Subject: Robot for green truck tires

Hello,

We build handling lines for truck tire plants. Fitters still lift uncured tires from the building machines to the conveyor, and we want to end that. We need a six-axis industrial robot arm on its own pedestal, with a tire gripper: 600 a year, on a frame contract.

The tire is 1,040 mm across, 390 mm wide, weighs 60 kg, and is soft and easily marked. It hangs upright on a stand that fills its bead. Its centre is 3.0 m from the robot's axis and 1.25 m above the floor, with 80 mm free behind it. A quarter turn away it is laid flat on a conveyor 500 mm wide, belt 400 mm above the floor, centred 1.9 m from the robot. Beside and below the belt there is room. We need one tire every 20 s, and none dropped if air or mains fails.

The same arm will carry other tools: 235 kg, gripper included, centred 300 mm ahead of the flange, at 2.55 m reach to the wrist centre. The flange is ISO 9409-1-160. The foot must also fit our existing stands: eight M24 threads on an 800 mm circle, in pairs 15° apart on the diagonals.

Floor fixings must stay within a 1.4 m circle, and everything together under 2,000 kg for the hall crane. We have 400 V three-phase, 2.7 kW on average for each robot, and air at 6 bar. Halls run at 5 to 45 °C, with talc dust. ISO 10218-1 applies, and at a stop a fitter must be able to free any single axis at the robot.

We aim at 60,000 euros complete. The plants hold their own spares, so few different drives, please.

We expect a maker with machining, grinding, gear cutting, sheet metal, welding, moulding, paint and electronics assembly, and with foundries, forges, spring makers and drive suppliers behind it.

Regards,
Line engineering

---

## What the tire and the 235 kg ask for

With the load's centre 500 mm ahead of the wrist centre, full reach puts 235 × 9.81 × 3.05 = 7.0 kNm on the foot. The links add about as much. I double the 14 kNm for a hard stop, so the worst corner of the foot sees 28 / (2 × 0.40) = 35 kN.

At the wrist the rated load makes 235 × 9.81 × 0.5 = 1,150 Nm. The tire hangs further out but is lighter. With an estimated 95 kg gripper centred at 300 mm, and the tire's centre 775 mm from the flange, it makes 466 + 574 = 1,040 Nm. The rated load governs.

## Choices that shape the arm

| Question | Chosen | Alternatives, and why they lose |
|---|---|---|
| Carrying the leaning lower arm (6.6 kNm when level) | Spring balancer | A counterweight 0.5 m behind the shoulder needs 1,350 kg and breaks the 2,000 kg limit. With no balancer, axis 2 holds about 12 kNm and needs a reducer twice as large |
| Driving the elbow | Motor and reducer at the elbow | A parallel bar from the shoulder saves 94 × 9.81 × 1.075 = 1.0 kNm, which the springs already carry, and adds a second arm with its joints |
| Where to hold the tire | On the tread | The stand fills the bead |
| Number of jaws | Four | With three, one hook always lies within 30° of the conveyor's line: 470 × sin 30° = 235 mm, inside the belt's 250. Four on the diagonals leave 313 |

The lower arm is 1,075 mm long and the forearm 1,142.5, offset by 200. The pedestal is 370 mm high and puts the shoulder at 1,150 mm, close to the tire's centre.

## A spring that follows the lean

The balancer's rod pulls on the lower arm 185 mm from axis 2, and its housing rocks on trunnions 817 mm from that axis. Upright, the pull passes through the axis and does nothing. At 45° it gives 32.4 kN × 0.153 m = 5.0 kNm against 6.6 × sin 45° = 4.7. At 85° it gives 44 kN × 0.183 m = 8.0 kNm.

Three nested springs fit this force into a 376 mm wide housing. The inner one is worst: 8 × 10,600 × 152 / (π × 18³) × 1.17 = 820 MPa. That calls for 51CrV4 at 1,600 MPa, which bears about 900 at rest. Upright the same spring still sees about 430, so a full lean swings it by 390 MPa. Its fatigue life at a tire every 20 s isn't shown: it must be worked out for the real moves, and if it falls short, the spring needs thicker wire with more coils, in a longer housing.

## Axis by axis

| Axis | Needs | Has |
|---|---|---|
| 1 | Acceleration of about 3,700 kg m² | 11,000 Nm peak: 3 rad/s² |
| 2 | After the balancer about 5,630 Nm leaning forward, 6,100 leaning far back (estimates) | Motor 32 × 210 × 0.85 = 5,700; reducer rated 5,400 |
| 3 | Load 3.8 kNm, links about 1.5 | 5,400 Nm |
| 4 | Load 1,150 Nm, about 1,320 with the wrist | 1,600 Nm, two spur stages of 74:1 |
| 5 | The same | 1,720 Nm, gearbox 40:1 and spur train 3:1 |
| 6 | Little, as the tire is centred | 650 Nm, enough for 235 kg held 280 mm off the axis |

The price and the spares decide here. Axes 1 to 3 share one type of 6.3 kW motor, axes 4 and 5 one type of 4 kW motor, and axes 2 and 3 one type of reducer. A larger reducer on axis 2 alone would give it a margin, but it would be one more type to buy and stock.

At mid-length the lower arm is a box about 340 mm wide on its inner side and 238 deep, with 9 mm walls. At 12 kNm it sees less than 20 MPa in bending, so stiffness sets its section. The forearm tube turns in two tapered roller bearings about 0.4 m apart; the load puts 2.3 × 1.79 / 0.41 = 10 kN on the front one.

## A wrist without loose play

Each kilogram at the wrist centre costs axis 2 up to 22 Nm. The wrist housing and its covers are therefore aluminium. The tilting body is ductile iron, because it grips the stator of motor 6 directly and must expand with it.

Gear centres in castings vary, so eccentrics under the layshaft's bearings, the idler and the gearbox set the last mesh of axis 4 and both of axis 5 to 0.02 mm. Bearing seats in aluminium are at least 0.04% small, which at nominal size keeps their grip up to about 65 °C. But a 220 mm ring may be 0.03 mm under size, which takes a third of its 0.1 mm and leaves grip to about 52 °C. The seats must be bored smaller, by a sum that counts the tolerances of ring and bore.

## Holding soft rubber

One air cylinder of 100 mm bore closes all four jaws through a spider: 7,854 mm² × 0.6 MPa = 4.7 kN. Each pair of links takes 3.4 kN at a lever of 143 mm, which puts 780 N on a shoe 626 mm from the pivot. Spread over a shoe 84 mm wide and about 245 long, that is 0.4 bar. With the tire's weight on the two lower jaws, a shoe can see 1.2 kN.

Hooks stand about 40 mm behind the far shoulder and catch a tire that slips. Opening by 50 mm of stroke swings their tips out to a radius of 544 mm, 24 clear of the tread. Another 30 mm of stroke stays in reserve, so the air presses on a soft tire and not on the cylinder's end. Pilot check valves trap the air if the supply fails.

## How the pieces are made at 600 a year

| Pieces | Material | Process and what it asks |
|---|---|---|
| Base, frame, lower arm, balancer housing, forearm tube, tilting body | Ductile iron | Sand cast with cores, milled or turned: draft, 4 mm stock on most faces |
| Arm housing, gear cover, wrist housing and covers | Aluminium A356 | Sand cast, milled; housings warmed to take bearings |
| Gears, layshaft | 16MnCr5 | Turned, hobbed, case-hardened, flanks ground |
| Trunnion pins | 16MnCr5 | Turned, hardened, ground |
| Eccentric rings, journals, posts | C45 | Turned, ground |
| Piston rod, eye pin, idler pin, tool disc | 42CrMo4 | Turned |
| Front guide bush | Phosphor bronze | Turned |
| Pedestal, star plate, jaw arms, lugs | S235 | Cut from plate, the shell rolled; pedestal and lugs welded |
| Hose brackets | Stainless 304, S235 | Laser cut, bent or rolled |

Motors, reducers, bearings, seals, cylinder, valve and dampers are bought. Polyurethane dampers stop axes 2 and 3 one degree past their range.

## Cables that turn with the arm

The harness rises through a 96 mm bore in axis 1, climbs inside the lower arm and arches over the elbow. Two cables continue through the hollow wheel of axis 4. The gripper's lines climb inside the lower arm too, and from the forearm on they run outside in a 52 mm conduit. With it fitted, the controller must keep axes 4, 5 and 6 within about 90, 95 and 120°.

The brakes' current passes both stop contactors. Six guarded buttons on the frame lift one brake each, from a 24 V rail that is live only with the cabinet's key.

## Building and servicing it

Frame, reducer 1 and base go together first and are set on the pedestal. Motor 1, reducer 2 and motor 2 follow, then the lower arm, the bench-built upper arm and the wrist. The balancer is closed under a press and pinned in with the lower arm upright; jack screws in its end plate hold the piston meanwhile. Boards, hoses and gripper come last.

Oil plugs and grease nipples are reached from outside. Pairs of 6 mm gauge holes find each axis's zero again.

## Check against the brief

- **Reach 2.55 m:** met, 2,551 mm with axis 2 at 85°.
- **235 kg:** missed. With the lower arm leaning forward, motor 2 has only 1% more than the estimated 5,630 Nm, too little to show that it holds, least of all at 45 °C, and axis 2 is then up to about 4% over its reducer's life rating. That is a shortfall of the common reducer; life is to be tested. With the arm leaning 65° back, the springs pull the same way as the load: 5.3 + 6.8 − 6.6 × sin 65° = 6.1 kNm, more than the 5.7 that motor 2 holds and 13% over the reducer's rating. Before release, axes 2 and 3 must both take a larger reducer, still of one type, rated and geared for that moment with at least a tenth in hand, as the links' weights are estimates; it costs money, weight at the elbow and some speed. The joints around it have to be worked out: at the elbow the present reducer's flange passes the stop dampers by 7 mm and its cranks end 12 mm short of the housing's wall, so seats, castings and stops must grow with it. The balancer must be worked out again too, as 70 kg more at the elbow adds up to 70 × 9.81 × 1.075 = 740 Nm. The model doesn't have this change yet: it still shows the present 5,400 Nm reducers on both axes.
- **Stand and conveyor:** met. The hooks need 41 of the 80 mm behind the tire and pass the belt by 63 mm.
- **No marks, no dropped tire:** to be tested.
- **20 s:** to be tested; the loaded quarter turn takes about 1.5 s.
- **Flange and foot pattern:** met, eleven M12 and a dowel on 160 mm, and eight M24 on 800 mm in pairs 15° apart.
- **1.4 m circle:** met by the fixings, 1,200 mm; the gripper's hoses and their floor plug lie outside it.
- **2,000 kg:** met by estimate as drawn, 1,715 kg, but not shown with the change above: 1,855 if the larger reducers of axes 2 and 3 weigh twice the present 70 kg each, which leaves 145 kg for what the castings and the balancer gain with them. That gain is to be worked out, and the whole to be weighed.
- **400 V and 6 bar:** met, all motors are 400 V types and the cylinder gives its 4.7 kN at 6 bar. **2.7 kW average:** to be tested.
- **5 to 45 °C, talc:** the arm's joints have lip seals; to be tested. The seats in aluminium first need their tighter fit.
- **Freeing one axis:** met, one button for each axis, but it needs the cabinet's 24 V. A freed axis can drop, axis 2 under up to 6.1 kNm and axis 3 under up to 5.3, so the arm must be slung first; a warning beside the buttons isn't in the model yet.
- **ISO 10218-1:** to be assessed.
- **Few drives:** met, three kinds of motor for six axes.
- **60,000 euros:** not costed. Shared drives, one cover for both wrist sides and plain plate in the gripper serve it.

Other weak spots are the springs, at about 90% of what their wire bears at rest and with their fatigue open, and axis 3, with only about 2% in hand. The tilting body is 204 mm across its journal bosses and slides in between cast bosses of the fork that stand 206 mm apart, which leaves 1 mm on each side. Sand castings can stray by that much, so the fork's bosses need stock and a milled face, which the model doesn't have yet. First castings should be sectioned for voids.

design.py (build123d, millimetres) builds the pieces and their assembly, and ends with product, the parts list, where each made piece names the folder of its shop programs. Its other words: bodies: what moves as one, the first standing still; joins: how the copies of a body hold; joints: a tree, each at 0 in the pose drawn; stops: copies that meet at the end of a range; loops: pins that close a linkage; couples: gears, screws, belts and cables; springs: their two ends; cables: drawn only; order: each copy with the way it comes from, and how far; show: about six seconds of the product at work; stands: false if it is held, hung or bolted down; mounted: what a wall, door or bench holds; yearly: how many are made in a year; spec: the ratings, loads, sizes and flows of such a product; drives: what moves each axis; tools: tool points with their payload; unit: two parts of one bought reducer or screw. Part 1 of 5:

FILE: design.py
"""Six-axis tire-handling robot (235 kg, 2.55 m) on a welded pedestal, with a four-jaw tire gripper."""
import math
from functools import cache
from typing import NamedTuple

from build123d import *


# ---- Axes and pose. Each link has x forward, y to its left and z up, with its origin on the axis that moves it.
PEDESTAL_H = 370
SHOULDER_X, SHOULDER_Z = 320, 780
LOWER_ARM_L, ELBOW_OFFSET, FOREARM_L, WRIST_L = 1075, 200, 1142.5, 200
A1, A2, A3, A4, A5, A6 = 0, 47, -6, 0, -40, 2
RANGE_2, RANGE_3 = (-65, 85), (-180, 70)
STOCK = 4  # machining stock on castings
DRAFT = 2

BASE = Pos(0, 0, PEDESTAL_H)
FRAME = BASE * Rot(0, 0, A1)
LOWER = FRAME * Pos(SHOULDER_X, 0, SHOULDER_Z) * Rot(0, A2, 0)
UPPER = LOWER * Pos(0, 0, LOWER_ARM_L) * Rot(0, A3, 0)
FORE = UPPER * Pos(0, 0, ELBOW_OFFSET) * Rot(A4, 0, 0)
TILT = FORE * Pos(FOREARM_L, 0, 0) * Rot(0, A5, 0)
TOOL = TILT * Pos(WRIST_L, 0, 0) * Rot(A6, 0, 0)

WAYS = {"+x": (1, 0, 0), "-x": (-1, 0, 0), "+y": (0, 1, 0), "-y": (0, -1, 0), "+z": (0, 0, 1), "-z": (0, 0, -1)}
PITCH = {3: 0.5, 4: 0.7, 5: 0.8, 6: 1, 8: 1.25, 10: 1.5, 12: 1.75, 16: 2, 20: 2.5, 24: 3}
CLEAR = {3: 3.4, 4: 4.5, 5: 5.5, 6: 6.6, 8: 9, 10: 11, 12: 13.5, 16: 17.5, 20: 22, 24: 26}
PLAY = 0.04  # off the diameter of a spigot that slips into an H7 bore
TIGHT = 0.04  # on the diameter of a press fit; half of it on ground seats under 20
PILOT_PLAY = 0.02  # off the diameter of a motor's or reducer's spigot (h6 in H7), which centres an input gear
NECK_PLAY = 0.16  # off the diameter of the wrist's milled spigot, which centres no gear and has a dowel beside it
THROW = 0.2  # of the eccentrics that set the wrist's meshes
GAUGE_D, GAUGE_DEPTH = 6, 8  # each axis is at zero when the two pins of its gauge drop into the holes of both its links
CENTRE = [(0, 0)]


def journal(d):
    """The diameter of a shaft that a bearing ring is pressed on (k5 to m5)."""
    return round(d + (0.01 if d < 50 else 0.02 if d < 100 else 0.03), 2)


def seat(d):
    """The diameter of a bore that a bearing ring is pressed into (M7)."""
    return round(2 * d - journal(d), 2)


def warm_seat(d):
    """The diameter of a bore in aluminium, which is warmed to take a steel ring and grips it up to 65 C (R6)."""
    return round(d * (1 - 0.00045), 2)


def polar(r, angle, about=(0, 0)):
    return about[0] + r * math.cos(math.radians(angle)), about[1] + r * math.sin(math.radians(angle))


def ring(count, d, about=(0, 0), start=0.5):
    """Evenly spaced spots on a circle; start is the first one's place, in pitches."""
    return [polar(d / 2, 360 * (k + start) / count, about) for k in range(count)]


def grid(us, vs):
    return [(u, v) for u in us for v in vs]


def swung(spots, angle):
    """Spots, corners or circles, turned about the origin."""
    return [(*polar(math.hypot(u, v), angle + math.degrees(math.atan2(v, u))), *rest) for u, v, *rest in spots]


def rectangle(u0, u1, v0, v1, r=0):
    return [(u0, v0, r), (u1, v0, r), (u1, v1, r), (u0, v1, r)]


def across(axis, level=0):
    """The sketch plane square to an axis. Its (u, v) are (y, z) across x, (x, z) across y, and (x, y) across z."""
    return {"x": Plane.YZ, "y": Plane.XZ, "z": Plane.XY}[axis].offset(-level if axis == "y" else level)


def facing(way, level=0, spot=(0, 0)):
    """The plane through a spot of a sketch plane, with its normal along a way."""
    return Plane(across(way[1], level).from_local_coords(spot), WAYS["+y" if "x" in way else "+x"], WAYS[way])


# ---- Bought drives, to catalogue sizes
class Servo(NamedTuple):
    name: str
    side: float
    length: float
    pilot: float
    circle: float
    screw: int
    flange: float
    shaft: float
    reach: float
    stator: float
    bore: float
    kg: float


class Reducer(NamedTuple):
    name: str
    flange: float  # the case's flange, from seat[0] to seat[1] behind the output face
    seat: tuple
    body: float
    length: float
    carrier: float
    bore: float
    case_screws: tuple  # count, circle, size
    carrier_screws: tuple
    cranks: float  # circle of the three crankshafts
    sun: float  # the gear that drives them
    ratio: float
    kg: float


BIG_SERVO = Servo("AC servo motor 400 V 6.3 kW, 32 N m, 72 N m peak, 1.8 N m/A, to 3500 rpm, with shaft seal, resolver and 24 V brake", 180, 265, 130, 200, 12, 18, 32, 58, 158, 94, 24)
SMALL_SERVO = Servo("AC servo motor 400 V 4 kW, 23 N m, 55 N m peak, 2.3 N m/A, to 2800 rpm, with shaft seal, resolver and 24 V brake", 130, 300, 110, 145, 8, 12, 24, 45, 120, 80, 18)
SWING_REDUCER = Reducer("hollow cycloidal reducer 4400 N m 185:1 with main bearings and seal", 450, (57, 87), 380, 130, 300, 120, (24, 420, 12), (18, 230, 16), 230, 152, 185, 110)
ARM_REDUCER = Reducer("cycloidal reducer 5400 N m 210:1 with main bearings and seal", 370, (30, 65), 320, 130, 250, 60, (32, 345, 12), (16, 200, 16), 150, 44, 210, 70)
HAND_REDUCER = Reducer("cycloidal reducer 780 N m 101:1 with main bearings and seal", 196, (18, 38), 160, 62, 124, 30, (16, 179, 8), (12, 76, 10), 76, 22, 101, 7.5)
PILOT_H = 5  # how deep a carrier sits in its recess
PINION_D = 44

# ---- Pedestal
RING_D, RING_BORE, PLATE_T = 1200, 840, 25
ANCHORS = ring(12, 1110)
SHELL_D, SHELL_T, TOP_T, TOP_BORE = 940, 10, 20, 560
PAD_L, PAD_W, PAD_H = 100, 190, 40
PAD_R = 392
TOP_Z = PEDESTAL_H - PAD_H - TOP_T

# ---- Base
FEET = (45, 135, 225, 315)
FOOT_BOLTS = [polar(400, a) for a in (-7.5, 7.5)]
BASE_BOLTS = [spot for a in FEET for spot in swung(FOOT_BOLTS, a)]
BASE_RIM, FOOT_H, DECK_Z, CEILING_Z, CARRIER_Z = 15, 48, 190, 172, 205
TUNNEL_X, TUNNEL_Z = -540, 100
TUNNEL_SCREWS = grid((-108, 0, 108), (TUNNEL_Z - 66, TUNNEL_Z + 66))
SLEEVE_D, SLEEVE_BORE, SLEEVE_SCREWS = 110, 96, ring(4, 140)
STOP_R, STOP_D = 312, 42
STOP_SOCKET, STOP_STUD = 80, 24  # the pin sits in the frame with its full section, and bends to take up an overrun; its M16 stud only holds it up
DECK_T, DRAIN, BASE_PLUG, DRAIN_X, EARTH = 26, polar(91, -20), (-40, 146), 287, (-140, 0)
SCALLOPS = [15 * k + 7.5 for k in range(-11, 11)]

# ---- Frame
AXIS_2 = (SHOULDER_X, SHOULDER_Z)
SKIRT_Z, FLOOR_Z, MOTOR_1_Z, STOP_Z = 275, 395, 415, 352
MOTOR_1 = (0, 157.5)
SHOULDER_OUT_Y, CHEEK_Y, MOTOR_2_Y = -75, -60, 105
BAY, BAY_Y, BAY_FLOOR_Y = (265, 500), 205, 135
BAY_SCREWS = [(BAY[0] + u, BAY[1] + v) for u, v in grid((-112, 0, 112), (-88, 88))]
GASKET_T, GUARD_T, BAY_WAY, BAY_WAY_D = 1, 6, (21, 460), 70
JUNCTION_Z, JUNCTION_FEET = 404, [polar(94, a) for a in (150, 330)]
SLEEVE_SEAL_Z = FLOOR_Z - 1
# Diameter and place of each cable that rises through axis 1, and of each that climbs the lower arm
RISING = {"motor 1": (14, -26, 8), "motor 2": (14, -4, 30), "arm": (24, 0, -26), "measuring": (14, 26, 16), "brakes": (10, 30, -6)}
CLIMBING = [(24, -11, 0), (8, 13, -12), (10, 13, 0), (10, 13, 12)]

# ---- Balancer: its eye lies on the line from trunnion to axis 2 when the lower arm is upright
TRUNNION, BALANCER_Y, TRUNNION_HALF = (-480, 612), -140, 240
EAR_R, EAR_GAP, EYE_PIN_D, EAR_FACE_Y = 185, 54, 35, -210
EAR_ANGLE = math.degrees(math.atan2(TRUNNION[1] - SHOULDER_Z, TRUNNION[0] - SHOULDER_X))
EAR = polar(EAR_R, EAR_ANGLE)

# ---- Lower arm: height, then x of the inner side's back and front, y of the inner and outer side, x of the outer side's back and front
AXIS_3 = (0, LOWER_ARM_L)
ELBOW_OUT_Y, ARM_WALL, HUB_T = -240, 9, 28
ARM_ROWS = [(-70, -150, 165, -80, -262, -105, 118), (40, -172, 192, -74, -288, -122, 140), (190, -172, 190, -73, -307, -120, 134), (360, -160, 184, -84, -331, -108, 122), (560, -150, 192, -130, -368, -102, 118),
            (740, -150, 204, -198, -405, -104, 118), (900, -160, 198, -227, -428, -115, 128), (1050, -165, 172, -236, -430, -118, 122)]
ARM_WAY, ARM_WAY_D, ARM_WAY_Z = (0, -362), 80, 912
CLAMP_FOOT_Y, CLAMP_Z, PILLAR_L = -91, 36, 70
SEAT, SEAT_X = (-260, 738), 192  # the seat of the calibration pendulum, under its cover

# ---- Stops of axes 2 and 3: one degree past each end of the range, a cast lug squeezes a damper against a cast block
DAMPER_D, DAMPER_H, OVERRUN = 50, 20, 1
BLOCK_2_X, DAMPER_2 = (360, 400), (-89, 542)  # the frame's block, and the dampers' y and z on it
BLOCK_3_ANGLES, DAMPER_3, DAMPER_3_W = (270, 305), (217, -205), 30  # the lower arm's block, and the dampers' radius, y and width: the gear case of axis 4 passes over them
DAMPER_3_SCREWS = grid((-14, 14), (0,))
BLOCK_2_Y, BLOCK_3_Y = DAMPER_2[0] - DAMPER_D / 2, DAMPER_3[1] + DAMPER_3_W / 2
BLOCK_3_FACES = [(Pos(0, 0, LOWER_ARM_L) * Rot(0, -a, 0), way) for a, way in zip(BLOCK_3_ANGLES, ("-z", "+z"))]

# ---- Balancer, along its rod from the trunnions
EYE_AT = [a + b for a, b in zip(AXIS_2, polar(EAR_R, EAR_ANGLE - A2))]
EYE_X = math.dist(EYE_AT, TRUNNION)
BALANCER = FRAME * Pos(TRUNNION[0], BALANCER_Y, TRUNNION[1]) * Rot(0, -math.degrees(math.atan2(EYE_AT[1] - TRUNNION[1], EYE_AT[0] - TRUNNION[0])), 0)
CAN_REAR_X, SPRING_SEAT_X, CAN_FRONT_X, CAN_HALF = -108, 425, 478, 188
NEEDLES_Y, TRUNNION_SEAL, WIPER = 157, (50, 62, 5), (45, 55, 7)  # the floor of a needle bearing's seat
EYE_SEALS = {"Outer eye seal": (45, 72, 8), "Inner eye seal": (45, 65, 8)}
CAN_SCREWS, GUIDE_SCREWS = ring(8, 322), ring(6, 100)
GUIDE_L, GUIDE_D, GREASE_D, REAR_BUSH = 250, 72, 54, (45, 50, 50)  # the rod's guide reaches into the springs; the room between its two bushes is packed with grease
ROD_D, ROD_L, EYE_L, PISTON_T, PISTON_HUB, END_PLATE_T = 45, 587, 86, 54, 22, 8
ROD_X, PISTON_STEP = EYE_X - EYE_L - ROD_L, 10
# Together 93 N/mm: 26 kN with the arm upright, 44 kN and 8 kN m at 85 degrees. The middle one is wound left-handed
SPRINGS = {"Outer spring": (27, 282, 7.5, 790), "Middle spring": (21, 220, 9.75, 810), "Inner spring": (18, 170, 11.25, 690)}  # wire, outside, coils, free length
SPRING_WIRE = "51CrV4, peeled, hardened and tempered to 1600 MPa"
SPRING_L = {name: round(SPRING_SEAT_X - ROD_X + PISTON_STEP * (len(SPRINGS) - k), 2) for k, name in enumerate(SPRINGS)}

# ---- Arm housing and axis 4: two spur stages, (module, pinion teeth, wheel teeth)
AXIS_4 = (0, ELBOW_OFFSET)
FIRST_4, FINAL_4 = (1.25, 17, 186), (2.5, 17, 115)
SPAN_FIRST, SPAN_FINAL = (m * (a + b) / 2 for m, a, b in (FIRST_4, FINAL_4))
MOTOR_4_R, MOTOR_4_ANGLE = 217, -8
LAYSHAFT_ANGLE = MOTOR_4_ANGLE - math.degrees(math.acos((SPAN_FINAL**2 + MOTOR_4_R**2 - SPAN_FIRST**2) / (2 * SPAN_FINAL * MOTOR_4_R)))
MOTOR_4, LAYSHAFT = polar(MOTOR_4_R, MOTOR_4_ANGLE, AXIS_4), polar(SPAN_FINAL, LAYSHAFT_ANGLE, AXIS_4)
TO_MOTOR_4 = math.degrees(math.atan2(MOTOR_4[1] - LAYSHAFT[1], MOTOR_4[0] - LAYSHAFT[0]))
LAY_SEAT, LAY_SEAT_D = polar(-THROW, TO_MOTOR_4, LAYSHAFT), 60  # the layshaft's eccentrics point at the motor, so that turning them sets the last mesh and never tightens the first
GEAR_CASE = [(*AXIS_4, 190), (*LAYSHAFT, 148), (243, 122, 56), (248, 284, 51)]
COVER_X, GEAR_FLOOR_X, MOTOR_4_X, NOSE_X = -250, -167, -85, 300
MOTOR_3_Y, TOP_PAD_Z = 110, 338
REAR_BEARING, FRONT_BEARING = (140, 190, 32), (160, 220, 38)
TUBE_REAR_X, FRONT_BEARING_X, NECK_X, NECK_D = -165, 240, 575, 256
PINION_BEARING, ROLL_SEAL, SHIM_T = (17, 23, 12), (70, 90, 10), 1
WHEEL_4_SCREWS, NECK_SCREWS = ring(12, 116), ring(12, 226)

# ---- Wrist and axis 5: module, then teeth of pinion, idler and wheel
TRAIN_5, FACE_5, GEARBOX_RATIO = (4, 20, 37, 60), 40, 40
AXIS_5 = (FOREARM_L, 0)
IDLER = (FOREARM_L - TRAIN_5[0] * (TRAIN_5[2] + TRAIN_5[3]) / 2, 0)
PINION_5 = (IDLER[0] - TRAIN_5[0] * (TRAIN_5[1] + TRAIN_5[2]) / 2, 0)
FORK_Y, BRANCH_FLOOR_Y, BRANCH_Y, GEARBOX_Y = 105, 131, 150, -97
GEARS_5_Y = -BRANCH_FLOOR_Y - 4
BRANCH = [(778, 0, 98), (*AXIS_5, 154)]
MOTOR_5_X = PINION_5[0] - 96
GEARBOX_SCREWS, JOURNAL_SCREWS = ring(4, 126, PINION_5), ring(10, 78)
JOURNAL_D, JOURNAL_SEAT_Y = 100, 98
JOURNAL_THREADS = (23, 20)  # their depth on the right and on the left, where the lead way passes under them
JOURNAL_SEAL, JOURNAL_SEAL_Y = (JOURNAL_D, 120, 7.5), 103
GEARBOX_SIDE, GEARBOX_NOSE, GEARBOX_SHAFT, GEARBOX_SEAT_D = 140, 85, 40, 100
# The idler's eccentric pin sets its mesh with the wheel, and an eccentric round the gearbox's nose then sets the pinion's; their screws clamp both
IDLER_SEAT, GEARBOX_SEAT = (IDLER[0], -THROW), (PINION_5[0], -THROW)
IDLER_BEARING, IDLER_BEARING_Z = (40, 80, 23), 8.5
CIRCLIP_T, CIRCLIP_GROOVE_D, CIRCLIP_GROOVE_W = 2.5, 83.5, 2.65  # DIN 472 for a bore of 80: it shuts the bearing in against the idler's shoulder
IDLER_BOSS_Y, IDLER_FOOT, IDLER_TIP_D = GEARS_5_Y - 3, (45, 26), 36
SOCKET_6, GUARD_Y, LOOP_Y = (950, 56), BRANCH_FLOOR_Y + 10, 166  # the socket of motor 6, and its lead's guard and loop, in the left branch
SOCKET_6_L, SOCKET_6_H, PLUG_6_L, SOCKET_6_SCREWS = 40, 14, 36, [(SOCKET_6[0], SOCKET_6[1] + v) for v in (-18, 18)]

# ---- Tilting body and axis 6
DISC_X, STATOR_X, STATOR_D, STATOR_BORE, CAP_X, CAP_T = 172, (-44, 30), 120, 72, -66, 12
CAP_SCREWS, LEAD_WAY, TERMINALS_R, TERMINALS_ANGLE = ring(6, 181), (70, 0), 63, 62
ROTOR_BEARING_X, ROTOR_SEAL, ROTOR_SEAL_X, SUN_X = 68, (20, 35, 7), 81, 94  # the seal keeps the reducer's oil from the winding and the brake
HAND_PLUG, HAND_PLUG_Z, DISC_DOWEL, TERMINALS = (101, 0), 89, (53, 0), polar(TERMINALS_R, TERMINALS_ANGLE)
TOOL_SCREWS = ring(12, 160, start=0)  # ISO 9409-1-160-11-M12: the first spot takes the dowel

# ---- Gripper: (x, r) in the plane of a jaw
JAWS = (45, 135, 225, 315)
ADAPTER_T, STAR_T, JAW_T, LUG_T, PIN_D = 25, 12, 25, 8, 16
PIN_BUSH_D = 18  # each pin of the jaws turns in a bush
JAW_PIVOT, LINK_PIN, SPIDER_PIN, SHOE_BOLT = (66, 322), (260, 435), (155, 150), (692, 552)
LINK_L = round(math.dist(LINK_PIN, SPIDER_PIN), 2)
JAW_GAP = JAW_T + 1
HOOK_BOLTS = grid((712, 742, 772), (585, 607))
POST_R, POST_D, CYLINDER_PLATE_X, STROKE = 102, 20, 232, 80
RESERVE = 30  # of the stroke is left when the shoes meet the tread, so that the air presses on a soft or small tire too, and not on the cylinder's end
CYLINDER_SCREWS = grid((-44.5, 44.5), (-44.5, 44.5))  # ISO 21287, bore 100
TIRE_X, TIRE_R, BEAD_R = 775, 520, 286
SHOE_W, SHOE_T, SHOE_ANGLE = 84, 5, 27
PIN_GRIP = JAW_GAP + 2 * LUG_T + 0.5

# ---- Hose pack
CONDUIT_D, HOLDER_H, HOLDER_PITCH, BRACKET_T, STAY_T, HOSE_ARM_T = 52, 42, 48, 3, 5, 6
CLAMP_SCREWS = grid((-HOLDER_PITCH, HOLDER_PITCH), (CLAMP_Z,))
COUPLING = (-680, -300)  # where the gripper's lines end on the floor
TRAY_X, GUIDE_X = -25, 190
SADDLE_X, SADDLE_W, SADDLE_ANGLE, SADDLE_SCREW = 613, 68, 68, 60
SIDE_HOLDER, SIDE_HOLDER_ANGLE, SIDE_PAD_Y = (626, -32), 41, -134
SIDE_SCREWS = [polar(s * HOLDER_PITCH, SIDE_HOLDER_ANGLE, SIDE_HOLDER) for s in (-1, 1)]
TOP_HOLDER, TOP_HOLDER_Z = (900, 20), 190
TOOL_HOLDER_R, VALVE_R = 200, 190


# ---- Sketches and features
def outline(corners):
    """A face bounded by straight lines through (u, v) corners; (u, v, r) rounds a corner."""
    spots, runs = [Vector(c[0], c[1]) for c in corners], []
    for k, corner in enumerate(corners):
        here, r = spots[k], corner[2] if len(corner) > 2 else 0
        back, on = (spots[k - 1] - here).normalized(), (spots[(k + 1) % len(spots)] - here).normalized()
        half = math.radians(back.get_angle(on)) / 2
        runs.append([here + back * r / math.tan(half), here + (back + on).normalized() * (r / math.sin(half) - r), here + on * r / math.tan(half)] if r else [here])
    edges = []
    for run, following in zip(runs, runs[1:] + runs[:1]):
        if len(run) == 3:
            edges.append(Edge.make_three_point_arc(*run))
        if (following[0] - run[-1]).length > 1e-6:
            edges.append(Edge.make_line(run[-1], following[0]))
    return Face(Wire(edges))


def disc(d, about=(0, 0)):
    return Face(Wire.make_circle(d / 2, Plane((*about, 0))))


def belt(circles, grow=0):
    """The face inside a belt laid anticlockwise round (u, v, radius) circles; a negative radius is a hollow."""
    wheels = [(Vector(u, v), r + grow) for u, v, r in circles]
    leaves = [math.degrees(math.atan2((b - a).Y, (b - a).X) - math.acos((ra - rb) / (b - a).length)) for (a, ra), (b, rb) in zip(wheels, wheels[1:] + wheels[:1])]
    arcs = []
    for k, (centre, r) in enumerate(wheels):
        wrap = (leaves[k] - leaves[k - 1]) % 360 - 360 * (r < 0)
        arcs.append(Edge.make_three_point_arc(*(centre + polar(r, leaves[k - 1] + wrap * f) for f in (0, 0.5, 1))))
    return Face(Wire([e for a, b in zip(arcs, arcs[1:] + arcs[:1]) for e in (a, Edge.make_line(a @ 1, b @ 0))]))


def faces_of(sketch):
    return [sketch] if isinstance(sketch, Face) else list(sketch) if isinstance(sketch[0], Face) else [outline(sketch)]


def prism(sketch, axis, start, end, mode=Mode.ADD):
    """Extrudes corners, a face or a list of faces along an axis."""
    extrude([across(axis, start) * f for f in faces_of(sketch)], end - start, dir=WAYS["+" + axis], clean=False, mode=mode)


def spun(profile, at=Plane.XY, mode=Mode.ADD):
    """Revolves (radius, height) corners about the normal of a plane."""
    revolve(at * (Plane.XZ * outline(profile)), Axis(at.origin, at.z_dir), clean=False, mode=mode)


def revolved(profile):
    with BuildPart() as round_body:
        spun(profile)
    return round_body.part


def boss(d, high, edge=4, draft=DRAFT):
    """A cast boss that stands on z = 0 and is d across at its top."""
    return revolved([(0, 0), (d / 2 + high * math.tan(math.radians(draft)), 0), (d / 2, high, edge), (0, high)])


def blended(axis, rows, mode=Mode.ADD, ruled=False):
    """Lofts through (place along the axis, section) rows."""
    loft([across(axis, at) * faces_of(section)[0] for at, section in rows], ruled=ruled, clean=False, mode=mode)


def drafted(sketch, axis, parting, ends, edge=0, draft=DRAFT):
    """A cast slab that tapers from its parting to each of its ends, where its edges are rounded."""
    face, halves = faces_of(sketch)[0], []
    for end in ends:
        with BuildPart() as half:
            extrude(face if face.normal_at().Z > 0 else -face, abs(end - parting), taper=draft)
            if edge:
                fillet(half.faces().sort_by(Axis.Z)[-1].edges(), edge)
        halves.append(across(axis, parting) * (half.part.mirror(Plane.XY) if (end < parting) != (axis == "y") else half.part))
    return halves[0].fuse(halves[1]) if halves[1:] else halves[0]


def draft_ends(axis, start, end, pull, half):
    """Slopes the flat ends of the round casting that is being built away from its parting."""
    back = half * math.tan(math.radians(1.1))
    corners = [(start, 0), (start + back, -half), (end - back, -half), (end, 0), (end - back, half), (start + back, half)]
    prism([c[::1 if axis < pull else -1] for c in corners], "xyz".replace(axis, "").replace(pull, ""), -half, half, Mode.INTERSECT)


def rod(d, way, start, end, spot=(0, 0), mode=Mode.ADD):
    prism(disc(d, spot), way, start, end, mode)


def sleeve(bore, d, start, end, lead=0):
    """The profile of a ring, with a lead-in on each edge."""
    a, b = bore / 2, d / 2
    return [(a + lead, start), (b - lead, start), (b, start + lead), (b, end - lead), (b - lead, end), (a + lead, end), (a, end - lead), (a, start + lead)] if lead else [(a, start), (b, start), (b, end), (a, end)]


class Cut(NamedTuple):
    """A machined feature. It is cut from the side that way names, from a level down to a depth, at each of its spots.
    face: an open flat at the level, size its outline, depth the stock on it. pocket, skim (an open side wall): size is its outline.
    bore, sink, drill, ream, tap: size is the diameter. spigot: what stands inside a ring cut out to the diameter rough.
    rough: a bore's diameter before the cut. lead: the lead-in chamfer of a fit."""
    kind: str
    name: str
    way: str
    level: float
    depth: float
    size: object
    spots: list = CENTRE
    rough: float = 0
    lead: float = 0


def drilled(cut):
    """Diameter and full depth of the drilled hole that a feature starts from."""
    if cut.kind == "tap":
        return round(cut.size - PITCH[cut.size], 2), cut.depth + 2 * PITCH[cut.size]
    return (round(cut.size - 0.15, 2), cut.depth + 1) if cut.kind == "ream" else (cut.size, cut.depth)


def hole_profile(cut):
    r, lead = cut.size / 2, cut.lead
    if cut.kind == "spigot":
        return [(r - lead, 0), (r, -lead), (r, -cut.depth), (cut.rough / 2, -cut.depth), (cut.rough / 2, 0)]
    mouth = [(0, 0), (r + lead, 0), (r, -lead)] if lead else [(0, 0), (r, 0)]
    if cut.kind in ("bore", "sink"):
        return [*mouth, (r, -cut.depth), (0, -cut.depth)]
    d, deep = drilled(cut)
    wall = [(r, -cut.depth), (d / 2, -cut.depth), (d / 2, -deep)] if cut.kind == "tap" else [(r, -deep)]
    return [*mouth, *wall, (0, -deep - d / 2 / math.tan(math.radians(70)))]


def cutters(cut):
    """What a feature takes away, spot by spot."""
    if cut.kind not in ("face", "pocket", "skim"):
        hole = revolved(hole_profile(cut))
        return [facing(cut.way, cut.level, spot) * hole for spot in cut.spots]
    reach = Vector(WAYS[cut.way]) * (cut.depth if cut.kind == "face" else -cut.depth)
    sketch = belt([((a[0] + b[0]) / 2, (a[1] + b[1]) / 2, math.dist(a, b) / 2) for a, b in (cut.size[:2], cut.size[2:])]) if cut.kind == "skim" else cut.size
    return [Solid.extrude(across(cut.way[1], cut.level) * (Pos(*spot) * f), reach) for spot in cut.spots for f in faces_of(sketch)]


def machine(cuts):
    """Takes machined features out of the part that is being built: faces and bores first, then the holes."""
    for kinds in (("face", "pocket", "skim", "bore", "spigot"), ("sink", "drill", "ream", "tap")):
        if tools := [tool for cut in cuts if cut.kind in kinds for tool in cutters(cut)]:
            add(tools, mode=Mode.SUBTRACT, clean=False)


# ---- Base
def carrier_cuts(unit, way, level, about, thick):
    """The recess that centres a reducer's carrier, with its screw holes and dowel hole."""
    up, (count, circle, size) = 1 if way[0] == "+" else -1, unit.carrier_screws
    return [Cut("bore", "carrier recess", way, level + up * PILOT_H, PILOT_H, unit.carrier, [about], unit.bore - 20 if unit is SWING_REDUCER else 0, 1),
            Cut("drill", "carrier screws", way, level, thick + 6, CLEAR[size], ring(count, circle, about)),
            Cut("ream", "carrier dowel", way, level, 16, 10, [polar(circle / 2, 0, about)], lead=0.5)]


def case_cuts(unit, way, level, about):
    """The bore that centres a reducer's case, with its tapped holes."""
    count, circle, size = unit.case_screws
    return [Cut("bore", "reducer seat", way, level, 22, unit.body, [about], unit.body - 2 * STOCK, 1),
            Cut("tap", "reducer screws", way, level, 2.5 * size, size, ring(count, circle, about))]


def motor_cuts(motor, way, level, about, thick):
    return [Cut("bore", "motor pilot", way, level, thick, motor.pilot, [about], motor.pilot - 2 * STOCK, 1),
            Cut("tap", "motor screws", way, level, 20, motor.screw, ring(4, motor.circle, about))]


def gauge_hole(axis, way, level, spot):
    return Cut("ream", f"axis {axis} gauge hole", way, level, GAUGE_DEPTH, GAUGE_D, [spot], lead=0.5)


@cache
def base_skin():
    plan = [corner for a in FEET for corner in swung([(385, -124, 80), (488, -92, 50), (488, 92, 50), (385, 124, 80)], a)]
    with BuildPart() as rib:
        blended("z", [(30, rectangle(290, 444, -17, 17, 14)), (146, rectangle(296, 345, -12, 12, 10))])
    with BuildPart() as skin:
        add(drafted(plan, "z", BASE_RIM, [FOOT_H + 2], 10, 3))
        spun([(0, 20), (352, 20), (346, 125, 14), (313, 128), (309, DECK_Z, 8), (166, DECK_Z, 6), (164, CARRIER_Z + PILOT_H + STOCK), (0, CARRIER_Z + PILOT_H + STOCK)])
        scallop, sole = boss(58, DECK_Z - 112, 7), drafted(rectangle(358, 436, -86, 86, 20), "z", BASE_RIM + 1, [-STOCK], 0, 5)
        add([*(Rot(0, 0, 180 + a) * Pos(-303, 0, 115) * scallop for a in SCALLOPS),
             *(Rot(0, 0, a) * Pos(0, 128 * s) * Rot(0, 0, -5 * s) * rib.part for a in FEET for s in (1, -1)),
             *(Rot(0, 0, a) * sole for a in FEET),
             drafted(rectangle(TUNNEL_X - 5.9, -250, -135, 135, 8), "z", BASE_RIM, [DECK_Z - 4], 12, 1.1),
             drafted(rectangle(-STOP_R - 34, -STOP_R + 30, -28, 28, 8), "z", DECK_Z - 10, [DECK_Z + 45], 5)])  # stop lug
        add(drafted(rectangle(296, 342, BASE_PLUG[0] - 24, BASE_PLUG[0] + 24, 6), "z", 100, [DECK_Z - 3], 3))
    return skin.part


@cache
def base_room():
    """The hollow under the deck, the bore and the cable tunnel"""
    with BuildPart() as room:
        spun([(0, -40), (338, -40), (331, 108, 14), (294, 112, 10), (291, DECK_Z - DECK_T, 16), (166, DECK_Z - DECK_T, 6), (158, CEILING_Z + 2, 4), (150, CEILING_Z + 2), (144, CEILING_Z - STOCK), (SLEEVE_D / 2 - STOCK, CEILING_Z - STOCK), (SLEEVE_D / 2 - STOCK - 2, 260), (0, 260)])
        prism(rectangle(-98, 98, TUNNEL_Z - 54, TUNNEL_Z + 54, 20), "x", TUNNEL_X - 70, -270)
        add(drafted(rectangle(TUNNEL_X + 22, -262, -122, 122, 16), "z", BASE_RIM + 12, [DECK_Z - 22], 10, 1.5))
    return room.part


BASE_CUTS = [
    Cut("drill", "clamping holes", "+z", FOOT_H + 2, FOOT_H - 10, CLEAR[6], [polar(462, a) for a in FEET]),
    Cut("face", "feet", "-z", 0, STOCK + 1, [outline(swung(rectangle(355, 439, -89, 89), a)) for a in FEET]),
    Cut("sink", "mounting holes", "-z", 0, FOOT_H + 6, 30, BASE_BOLTS),
    Cut("bore", "locating sleeves", "-z", 0, 14, 36, BASE_BOLTS[::4], 30, 1),
    Cut("bore", "screw seats", "-z", CEILING_Z - STOCK - 1, STOCK + 1, 300, rough=SLEEVE_D - 2 * STOCK - 2),
    Cut("tap", "sleeve screws", "-z", CEILING_Z, 14, 6, SLEEVE_SCREWS),
    Cut("bore", "boss top", "+z", CARRIER_Z + PILOT_H + STOCK + 1, STOCK + 1, 334, rough=SLEEVE_D - 2 * STOCK - 4),
    *carrier_cuts(SWING_REDUCER, "+z", CARRIER_Z, (0, 0), CARRIER_Z - CEILING_Z),
    Cut("bore", "sleeve seat", "+z", CARRIER_Z, CARRIER_Z - CEILING_Z + 1, SLEEVE_D, rough=SLEEVE_D - 2 * STOCK - 4, lead=1),
    Cut("pocket", "drain groove", "+z", CARRIER_Z, 4, belt([(*polar(50, -20), 6), (*DRAIN, 6)])),
    Cut("drill", "drain port", "+z", CARRIER_Z - 4, 20, 6, [DRAIN]),
    Cut("tap", "drain port", "-z", CEILING_Z, 13, 10, [DRAIN]),
    Cut("tap", "earth screw", "-z", CEILING_Z, 12, 6, [EARTH]),
    Cut("sink", "washer seats", "+z", FOOT_H + 12, 12, 46, BASE_BOLTS),
    Cut("tap", "holes for extra stops", "+z", DECK_Z + 3, 24, 12, [polar(STOP_R, a) for a in SCALLOPS[1:10] + SCALLOPS[11:-1]]),
    *(Cut("skim", "connector face", way, level, abs(level - TUNNEL_Z) + 1, rectangle(TUNNEL_X - 20, TUNNEL_X, -150, 150)) for way, level in (("-z", BASE_RIM - 1), ("+z", DECK_Z - 3))),
    Cut("tap", "connector plate screws", "-x", TUNNEL_X, 14, 6, TUNNEL_SCREWS),
    gauge_hole(1, "+y", 310.5, (0, 175)),
    Cut("pocket", "front panel", "+x", 353, 11, rectangle(-52, 30, 62, 118, 11)),
    Cut("sink", "drain seat", "+x", 342, 4, 34, [BASE_PLUG]),
    Cut("tap", "drain", "+x", 338, 16, 20, [BASE_PLUG]),
    Cut("tap", "drain way", "+x", 318, 36, 10, [BASE_PLUG])]


def casting(skin, room, cuts):
    """A cored casting, machined."""
    with BuildPart() as part:
        add(skin, clean=False)
        add(room, mode=Mode.SUBTRACT, clean=False)
        machine(cuts)
    return part.part


def make_base():
    return casting(base_skin(), base_room(), BASE_CUTS)


# ---- Frame
TRUNNION_ARM_HOLES = [(36, (40, -280), 355), (24, (-255, -353), 420)]  # diameter, place, floor: the near arm is a box, and its core stands in these


@cache
def frame_skin():
    near = [(205, -226, -176, 366, 402, 14), (70, -326, -236, 346, 416, 22), (-70, -366, -246, 340, 430, 26), (-200, -386, -304, 376, 482, 26), (-320, -391, -332, 432, 566, 22), (-415, -390, -334, 486, 676, 22), (-490, -388, -334, 524, 702, 22)]
    far = [(-110, 50, 104, 352, 440, 20), (-210, 52, 108, 364, 486, 20), (-320, 53, 110, 430, 566, 20), (-415, 54, 110, 486, 676, 20), (-490, 54, 108, 524, 702, 20)]
    gusset = [(-262, 128, 176, 374, 404, 12), (-186, 216, 268, 366, 430, 14), (-112, 272, 330, 364, 478, 16), (-40, 296, 372, 380, 522, 18)]
    eye = revolved([(0, 192), (97, 192, 8), (101, 215), (98, 252, 16), (0, 252)])
    with BuildPart() as skin:
        spun([(0, SKIRT_Z - STOCK), (252, SKIRT_Z - STOCK), (256, 345, 25), (316, 384, 12), (316, 410, 8), (292, 410, 6), (276, FLOOR_Z, 12), (0, FLOOR_Z)])
        prism(rectangle(-110, 330, BAY_Y - 2, 330), "z", FLOOR_Z - 2, 420, Mode.SUBTRACT)
        add([drafted(belt([(130, 385, 20), (340, 425, 60), (470, 545, -60), (*AXIS_2, 208), (30, 590, -90)]), "y", 0, [CHEEK_Y, MOTOR_2_Y - 3], 12),
             drafted(rectangle(BAY[0] - 138, BAY[0] + 138, BAY[1] - 112, BAY[1] + 112, 30), "y", 5, [BAY_Y + STOCK]),
             drafted(rectangle(SHOULDER_X - 98, SHOULDER_X + 98, SHOULDER_Z - 98, SHOULDER_Z + 98, 20), "y", MOTOR_2_Y - 10, [MOTOR_2_Y + STOCK], 0, 5),
             drafted(rectangle(-96, 96, MOTOR_1[1] - 92, MOTOR_1[1] + 96, 20), "z", FLOOR_Z - 10, [MOTOR_1_Z + STOCK], 0, 3),
             facing("-z", 400, (STOP_R, 0)) * boss(88, 400 - STOP_Z + 2, 8),
             drafted(rectangle(STOP_R, 410, 362, 475, 10), "y", 0, [-35, 35], 4),
             drafted(rectangle(BLOCK_2_X[0] - 6, BLOCK_2_X[1] + 6, DAMPER_2[1] - 42, DAMPER_2[1] + 29, 6), "y", CHEEK_Y + 20, [BLOCK_2_Y]),
             facing("-y", BALANCER_Y, TRUNNION) * eye, facing("+y", BALANCER_Y, TRUNNION) * eye])
        for axis, rows in (("x", near), ("x", far), ("y", gusset)):
            blended(axis, [(at, rectangle(*section)) for at, *section in rows])
    return skin.part


@cache
def frame_room():
    """The gear rooms of axes 1 and 2, and the board bay with its cable way"""
    swing, arm = SWING_REDUCER.body / 2 - STOCK, ARM_REDUCER.body / 2 - STOCK
    pilot, bay = BIG_SERVO.pilot / 2 - STOCK, rectangle(BAY[0] - 118, BAY[0] + 118, BAY[1] - 78, BAY[1] + 78, 24)
    with BuildPart() as room:
        spun([(0, 210), (222, 210), (222, 288), (swing, 288), (swing, 338), (226, 341), (234, 347), (244, 371), (238, 379), (60, 379), (60, 440), (0, 440)])
        rod(2 * pilot, "z", 352, 440, MOTOR_1)
        spun([(0, -110), (181, -110), (183, CHEEK_Y), (182, -14), (arm, -14), (arm, 33), (186, 35, 8), (186, 86, 12), (122, 86), (112, 74), (pilot, 74), (pilot, MOTOR_2_Y), (pilot - 2, 160), (0, 160)], facing("+y", 0, AXIS_2))
        prism(bay, "y", BAY_FLOOR_Y + STOCK, BAY_Y + 2)
        add(drafted(bay, "y", BAY_Y + 2, [BAY_Y + 60]), clean=False)
        prism(rectangle(BAY[0] - 112, BAY[0] + 112, BAY[1] - 44, BAY[1] + 44, 20), "y", 100, BAY_FLOOR_Y + 10)
        prism([(132, 402, 20), (382, 402, 30), (386, 584, 20), (250, 586, 60), (134, 686, 10)], "y", -36, 74)
        prism(rectangle(142, 380, 404, 568, 20), "y", 60, BAY_FLOOR_Y - 14)
        add(facing("+z", FLOOR_Z - 2, (STOP_R, 0)) * boss(72, 84, 20, 5), mode=Mode.SUBTRACT, clean=False)
        rod(BAY_WAY_D, "x", 80, 160, BAY_WAY)
        blended("x", [(x, rectangle(*section)) for x, *section in ((96, -292, -250, 364, 392, 12), (-70, -346, -268, 360, 410, 12), (-190, -366, -314, 394, 456, 12), (-290, -372, -342, 440, 520, 12))])
        for d, spot, floor in TRUNNION_ARM_HOLES:
            rod(d, "z", floor - 40, floor + 15, spot)
    return room.part


BOARD_W, BOARD_L, BOARD_T, BOARD_R, SPACER_L = 106, 122, 1.6, 3, 50
BOARD_POSTS, BOARD_BUTTONS = grid((-47, 47), (-55, 55)), grid((-24, 0, 24), (-14, 14))
SWITCH_H = 9  # a brake-release switch with its lever at rest
RESOLVER_PLUGS = grid((-46, 46), (-20, 0, 20))
BOARDS = [(BAY[0] - 56, BAY[1]), (BAY[0] + 56, BAY[1])]
BATTERY = (BOARDS[0][0], BAY[1] + 58)
BATTERY_SCREWS = [(BATTERY[0] + u, BATTERY[1]) for u in (-34, 34)]
FRAME_PLUGS = [polar(135, a, AXIS_2) for a in (90, 270)]
FLOOR_PLUG = (-130, -90)
FRAME_CUTS = [
    Cut("bore", "skirt", "-z", SKIRT_Z - STOCK - 1, STOCK + 1, 510, rough=444),
    Cut("bore", "flange recess", "-z", SKIRT_Z, CARRIER_Z + SWING_REDUCER.seat[1] - SKIRT_Z, SWING_REDUCER.flange + 4, rough=SWING_REDUCER.body - 2 * STOCK),
    *case_cuts(SWING_REDUCER, "-z", CARRIER_Z + SWING_REDUCER.seat[1], (0, 0)),
    Cut("sink", "stop pin seat", "-z", STOP_Z - 3, 3, 52, [(STOP_R, 0)]),
    Cut("bore", "stop pin socket", "-z", STOP_Z, STOP_SOCKET, STOP_D, [(STOP_R, 0)], lead=1),
    Cut("tap", "stop pin", "-z", STOP_Z + STOP_SOCKET, STOP_STUD + 4, 16, [(STOP_R, 0)]),
    gauge_hole(1, "+y", 254, (0, 300)), gauge_hole(2, "+x", SHOULDER_X + 207, (-35, SHOULDER_Z)),
    Cut("pocket", "motor 1 face", "+z", MOTOR_1_Z + STOCK + 1, STOCK + 1, rectangle(-97, 97, -94, 97, 12), [MOTOR_1]),
    *motor_cuts(BIG_SERVO, "+z", MOTOR_1_Z, MOTOR_1, 12),
    Cut("bore", "room over the seal", "+z", MOTOR_1_Z + STOCK, MOTOR_1_Z + STOCK - SLEEVE_SEAL_Z, 148, rough=120),
    Cut("bore", "sleeve seal", "+z", SLEEVE_SEAL_Z, 12, 130, rough=120, lead=0.5),
    Cut("sink", "junction seats", "+z", FLOOR_Z + 1, 2, 22, JUNCTION_FEET),
    Cut("tap", "junction screws", "+z", FLOOR_Z - 1, 9, 6, JUNCTION_FEET),
    Cut("sink", "filler seat", "+z", FLOOR_Z + 1, 2, 34, [FLOOR_PLUG]),
    Cut("tap", "filler", "+z", FLOOR_Z - 1, 21, 20, [FLOOR_PLUG]),
    Cut("bore", "flange recess", "-y", CHEEK_Y - 1, SHOULDER_OUT_Y + ARM_REDUCER.seat[1] - CHEEK_Y + 1, ARM_REDUCER.flange + 4, [AXIS_2], ARM_REDUCER.body - 2 * STOCK),
    *case_cuts(ARM_REDUCER, "-y", SHOULDER_OUT_Y + ARM_REDUCER.seat[1], AXIS_2),
    *(Cut("skim", "damper seat", "-y", BLOCK_2_Y - 1, DAMPER_D + 3, rectangle(x, x + 20, DAMPER_2[1] + 42, DAMPER_2[1] - DAMPER_D / 2)) for x in (BLOCK_2_X[0] - 20, BLOCK_2_X[1])),
    Cut("tap", "dampers", "+x", BLOCK_2_X[1], BLOCK_2_X[1] - BLOCK_2_X[0] + 3, 10, [DAMPER_2]),
    Cut("pocket", "motor 2 face", "+y", MOTOR_2_Y + STOCK + 1, STOCK + 1, rectangle(-100, 100, -100, 100, 12), [AXIS_2]),
    *motor_cuts(BIG_SERVO, "+y", MOTOR_2_Y, AXIS_2, 12),
    Cut("sink", "oil plug seats", "+y", MOTOR_2_Y - 2, 3, 34, FRAME_PLUGS),
    Cut("tap", "oil plugs", "+y", MOTOR_2_Y - 5, 20, 20, FRAME_PLUGS),
    Cut("pocket", "bay rim", "+y", BAY_Y + STOCK + 1, STOCK + 1, rectangle(-134, 134, -106, 108, 20), [BAY]),
    Cut("tap", "bay cover screws", "+y", BAY_Y, 14, 6, BAY_SCREWS),
    Cut("pocket", "board shelf", "+y", BAY_FLOOR_Y + STOCK + 1, STOCK + 1, rectangle(-114, 114, -72, 72, 22), [BAY]),
    Cut("tap", "board posts", "+y", BAY_FLOOR_Y, 9, 4, [(x + u, z + v) for x, z in BOARDS for u, v in BOARD_POSTS] + BATTERY_SCREWS),
    *(cut for way, s in (("-y", -1), ("+y", 1)) for cut in (
        Cut("bore", "trunnion flange seat", way, BALANCER_Y + s * (TRUNNION_HALF + 15), 15, 124, [TRUNNION]),
        Cut("bore", "trunnion seat", way, BALANCER_Y + s * TRUNNION_HALF, 52, 60, [TRUNNION], lead=1),
        Cut("tap", "trunnion screws", way, BALANCER_Y + s * TRUNNION_HALF, 20, 8, ring(4, 92, TRUNNION))))]


def make_frame():
    return casting(frame_skin(), frame_room(), FRAME_CUTS)


# ---- Lower arm
def arm_section(back, front, inner, outer, back_out, front_out, wall=0):
    """A trapezoid with crowned sides and round corners."""
    return [(back + wall, inner - wall - 6, 42 - wall), (0, inner - wall, 600), (front - wall, inner - wall - 7, 42 - wall),
            (front_out - wall, outer + wall + 8, 45 - wall), (0, outer + wall, 500), (back_out + wall, outer + wall + 8, 45 - wall)]


FRONT_BOSS, FRONT_BOSS_X = (-393, 900), 146
ARM_BOSSES = [(-36, 151), (52, 134), (-52, 250), (-52, 300), (20, 470), (-30, 800), (30, 800), (-30, 850), (30, 850)]


def arm_outer_y(z):
    """Where the lower arm's outer side lies at a height."""
    low, high = next((a, b) for a, b in zip(ARM_ROWS, ARM_ROWS[1:]) if a[0] <= z < b[0])
    return round(low[4] + (high[4] - low[4]) * (z - low[0]) / (high[0] - low[0]))


@cache
def lower_arm_skin():
    ears = belt(swung([(110, 0, 92), (EAR_R, 0, 48)], EAR_ANGLE))
    rear, front, tip = BLOCK_2_X[0] - DAMPER_H - SHOULDER_X, BLOCK_2_X[1] + DAMPER_H - SHOULDER_X, DAMPER_2[1] - SHOULDER_Z - 12
    lugs = [swung([(-75, -150), (-22, tip, 20), (rear, tip, 6), (rear, -150)], RANGE_2[0] - OVERRUN), swung([(front, -130), (front, tip, 6), (138, tip, 20), (180, -70)], RANGE_2[1] + OVERRUN)]
    block = [corner for a, s in zip(BLOCK_3_ANGLES, (-1, 1)) for corner in swung([(DAMPER_3[0] - 25, 6 * s, 6), (DAMPER_3[0] + 28, 6 * s, 6)], a)[::-s]] + [(*polar(DAMPER_3[0] - 22, sum(BLOCK_3_ANGLES) / 2), 190)]
    shoulder, elbow = -SHOULDER_OUT_Y - PILOT_H - STOCK, -ELBOW_OUT_Y - PILOT_H - STOCK
    with BuildPart() as skin:
        blended("z", [(z, arm_section(*row)) for z, *row in ARM_ROWS])
        add([facing("-y") * revolved([(0, shoulder), (204, shoulder, 8), (206, 240, 50), (140, 302, 8), (0, 302)]),
             facing("-y", 0, AXIS_3) * revolved([(0, elbow), (184, elbow, 6), (184, 300, 200), (160, 440), (0, 440)]),
             drafted(ears, "y", BALANCER_Y, [EAR_FACE_Y - 2, SHOULDER_OUT_Y], 6),
             *(facing("-y", arm_outer_y(z) + 12, (x, z)) * boss(24, 21, 4, 10) for x, z in ARM_BOSSES),
             facing("+x", FRONT_BOSS_X - 24, FRONT_BOSS) * boss(24, 24, 4, 10),
             *(drafted(lug, "y", -shoulder - 1, [BALANCER_Y + EAR_GAP / 2 + 1], 3, 1) for lug in lugs),
             Pos(0, 0, LOWER_ARM_L) * drafted(block, "y", ELBOW_OUT_Y, [BLOCK_3_Y], 3),
             drafted(rectangle(SEAT[0] - 32, SEAT[0] + 32, SEAT[1] - 27, SEAT[1] + 27, 8), "x", SEAT_X - 35, [SEAT_X + STOCK], 0, 4)])
        prism([(-500, 800), (-446, 880), (-428, 955, 300), (-312, 1300), (-500, 1300)], "x", -300, 300, Mode.SUBTRACT)
    return skin.part


def ear_slot(floor):
    """It falls away on the side where the balancer's rod lies with the arm forward."""
    return swung([(floor, -230), (190, -230), (270, -60), (270, 60), (160, 200), (floor - 20, 200), (floor, 70)], EAR_ANGLE)


@cache
def lower_arm_room():
    """The hollow of the arm and its shoulder hub, the elbow well with its cable hole, and the slot between the ears."""
    shoulder, elbow = -SHOULDER_OUT_Y + HUB_T + STOCK, -ELBOW_OUT_Y + HUB_T + STOCK
    with BuildPart() as room:
        blended("z", [(z, arm_section(*row, ARM_WALL)) for z, *row in ARM_ROWS])
        spun([(0, shoulder - 14), (76, shoulder - 14), (82, shoulder), (122, shoulder), (140, 86, 10), (194, 86, 12), (196, 236, 40), (136, 290, 6), (124, 290), (124, 370), (0, 370)], facing("-y"))
        prism(ear_slot(121), "y", -50, EAR_FACE_Y - 2, Mode.SUBTRACT)
        rod(330, "y", -200, -460, AXIS_3, Mode.SUBTRACT)
        prism(rectangle(-250, 250, LOWER_ARM_L - 90, LOWER_ARM_L), "y", -200, -460, Mode.SUBTRACT)
        spun([(0, 60), (142, 60), (140, 86), (122, shoulder), (82, shoulder), (76, shoulder - 14), (0, shoulder - 14)], facing("-y"), Mode.SUBTRACT)
        spun([(0, elbow - 14), (76, elbow - 14), (82, elbow), (140, elbow, 14), (156, 500), (0, 500)], facing("-y", 0, AXIS_3))
        rod(ARM_WAY_D, "z", 880, 960, ARM_WAY)
        prism(ear_slot(133), "y", BALANCER_Y - EAR_GAP / 2, BALANCER_Y + EAR_GAP / 2)
    return room.part

LOWER_ARM_CUTS = [
    Cut("bore", "shoulder face", "+y", SHOULDER_OUT_Y + PILOT_H + 9, 9, ARM_REDUCER.body + 8),
    *carrier_cuts(ARM_REDUCER, "+y", SHOULDER_OUT_Y, (0, 0), HUB_T),
    Cut("bore", "elbow face", "+y", ELBOW_OUT_Y + PILOT_H + 9, 9, ARM_REDUCER.body + 8, [AXIS_3]),
    *carrier_cuts(ARM_REDUCER, "+y", ELBOW_OUT_Y, AXIS_3, HUB_T),
    *(Cut("skim", "damper seat", "+y", BLOCK_3_Y + 1, DAMPER_3_W + 2, [(u, v + LOWER_ARM_L) for u, v in swung([(DAMPER_3[0] + r, t) for r, t in ((-34, 0), (-34, 20 * s), (34, 20 * s), (34, 0))], a)])
      for a, s in zip(BLOCK_3_ANGLES, (-1, 1))),
    Cut("bore", "shoulder screw seats", "-y", SHOULDER_OUT_Y - HUB_T - STOCK - 1, STOCK + 1, 230, rough=150),
    Cut("bore", "elbow screw seats", "-y", ELBOW_OUT_Y - HUB_T - STOCK - 1, STOCK + 1, 236, [AXIS_3], 150),
    Cut("bore", "eye pin way", "-y", -296, 296 + EAR_FACE_Y, 73, [EAR]),  # wide enough for the cutter's collet
    Cut("sink", "clamp seats", "-y", CLAMP_FOOT_Y - 5, 5, 16, CLAMP_SCREWS),
    Cut("tap", "clamp pillars", "-y", CLAMP_FOOT_Y, 10, 6, CLAMP_SCREWS),
    Cut("tap", "eye pin screws", "-y", EAR_FACE_Y, 12, 6, ring(4, 56, EAR)),
    Cut("bore", "outer eye pin seat", "-y", EAR_FACE_Y, 45, 40, [EAR], lead=1),
    Cut("bore", "inner eye pin seat", "-y", BALANCER_Y + EAR_GAP / 2, 20, 30, [EAR], lead=1),
    *(Cut("tap", "hose clamp boss", "-y", arm_outer_y(z) - 9, 10, 8, [(x, z)]) for x, z in ARM_BOSSES),
    Cut("tap", "hose clamp boss", "+x", FRONT_BOSS_X, 10, 8, [FRONT_BOSS]),
    Cut("skim", "calibration seat", "+y", SEAT[0] + 33, 66, rectangle(SEAT_X, SEAT_X + 20, SEAT[1] + 40, SEAT[1] - 30)),
    Cut("tap", "calibration seat", "+x", SEAT_X, 9, 6, [SEAT]),
    gauge_hole(2, "+x", 204.5, (-80, 0)), gauge_hole(3, "-x", -184, (-255, LOWER_ARM_L))]
DAMPER_TAPS = [(Cut("tap", "damper screws", way, 0, 16, 6, [(DAMPER_3[0] + u, DAMPER_3[1]) for u, _ in DAMPER_3_SCREWS]), turn) for turn, way in BLOCK_3_FACES]


def make_lower_arm():
    with BuildPart() as part:
        add(casting(lower_arm_skin(), lower_arm_room(), LOWER_ARM_CUTS), clean=False)
        add([turn * hole for tap, turn in DAMPER_TAPS for hole in cutters(tap)], mode=Mode.SUBTRACT, clean=False)
    return part.part


# ---- Turned pieces: (radius, height) profiles about z
def turned(profile, cuts=()):
    with BuildPart() as part:
        spun(profile)
        machine(cuts)
    return part.part


def plate(face, thickness, cuts=()):
    with BuildPart() as part:
        prism(face, "z", 0, thickness)
        machine(cuts)
    return part.part


def pierced(sketch, *holes):
    """A flat blank with (diameter, spots) holes."""
    with BuildSketch() as blank:
        add(faces_of(sketch)[0])
        for d, spots in holes:
            with Locations(*spots):
                Circle(d / 2, mode=Mode.SUBTRACT)
    return blank.face()


def slip(d, play=PLAY):
    """The radius of a spigot that slips into a bore of d."""
    return (d - play) / 2


def shaft(steps, bore=0):
    """The profile of a stepped shaft from (diameter, from, to) lengths, with a lead-in at each end."""
    side = [(d / 2, z) for d, start, end in steps for z in (start, end)]
    (r0, z0), (r1, z1) = side[0], side[-1]
    return [(bore / 2, z0), (r0 - 1, z0), (r0, z0 + 1), *side[1:-1], (r1, z1 - 1), (r1 - 1, z1), (bore / 2, z1)]


# ---- Pedestal
def floor_ring_blank():
    return pierced(disc(RING_D), (RING_BORE, CENTRE), (CLEAR[24], ANCHORS))


def make_floor_ring():
    return plate(floor_ring_blank(), PLATE_T)


def make_pedestal_shell():
    with BuildPart() as part:
        spun(sleeve(SHELL_D - 2 * SHELL_T, SHELL_D, 0, TOP_Z - PLATE_T))
    return part.part


def pedestal_top_blank():
    return pierced(disc(SHELL_D - SHELL_T), (TOP_BORE, CENTRE))


def make_pedestal_top():
    return plate(pedestal_top_blank(), TOP_T)


PAD_CUTS = [Cut("face", "top", "+z", PAD_H, 5, rectangle(PAD_R - PAD_L / 2, PAD_R + PAD_L / 2, -PAD_W / 2, PAD_W / 2)),
            Cut("bore", "locating sleeve", "+z", PAD_H, 8, 36, FOOT_BOLTS[:1], lead=1),
            Cut("tap", "base bolts", "+z", PAD_H, PAD_H + 7, 24, FOOT_BOLTS)]


def make_pedestal_pad():
    return plate(PAD_CUTS[0].size, PAD_H, PAD_CUTS)


LOCATING_SLEEVE = shaft([(36 - PLAY, -8, 13.5)], 25)
CABLE_SLEEVE = shaft([(160, -8, 0), (SLEEVE_D - 0.1, 0, 12), (SLEEVE_D - 5, 12, 16), (SLEEVE_D - 0.1, 16, FLOOR_Z - CEILING_Z + 6)], SLEEVE_BORE)
CABLE_SLEEVE_CUTS = [Cut("drill", "screws", "-z", -8, 10, CLEAR[6], SLEEVE_SCREWS)]
STOP_PIN = shaft([(STOP_D - 0.08, DECK_Z + 8 - STOP_Z, STOP_SOCKET), (13, STOP_SOCKET, STOP_SOCKET + 5), (16, STOP_SOCKET + 5, STOP_SOCKET + STOP_STUD)])
STOP_PIN_CUTS = [Cut("drill", "tommy bar", "+x", STOP_D / 2, STOP_D + 2, 10, [(0, -110)])]


def make_locating_sleeve():
    return turned(LOCATING_SLEEVE)


def make_cable_sleeve():
    return turned(CABLE_SLEEVE, CABLE_SLEEVE_CUTS)


def make_stop_pin():
    return turned(STOP_PIN, STOP_PIN_CUTS)


BAY_COVER_Y, BAY_CABLES = BAY_Y + GASKET_T + BRACKET_T, [(14, 9, 6), (10, -14, -2)]
SOCKETS = [(-48, TUNNEL_Z), (48, TUNNEL_Z)]
BUTTONS = [(BOARDS[1][0] + u, BOARDS[1][1] + v) for u, v in BOARD_BUTTONS]


def connector_plate_blank():
    return pierced(rectangle(-126, 126, TUNNEL_Z - 78, TUNNEL_Z + 78, 8), (CLEAR[6], TUNNEL_SCREWS), (50.5, SOCKETS))


def make_connector_plate():
    return plate(connector_plate_blank(), BRACKET_T)


def bay_cover_blank():
    return pierced(rectangle(BAY[0] - 128, BAY[0] + 128, BAY[1] - 102, BAY[1] + 102, 22), (CLEAR[6], BAY_SCREWS), (9, BUTTONS))
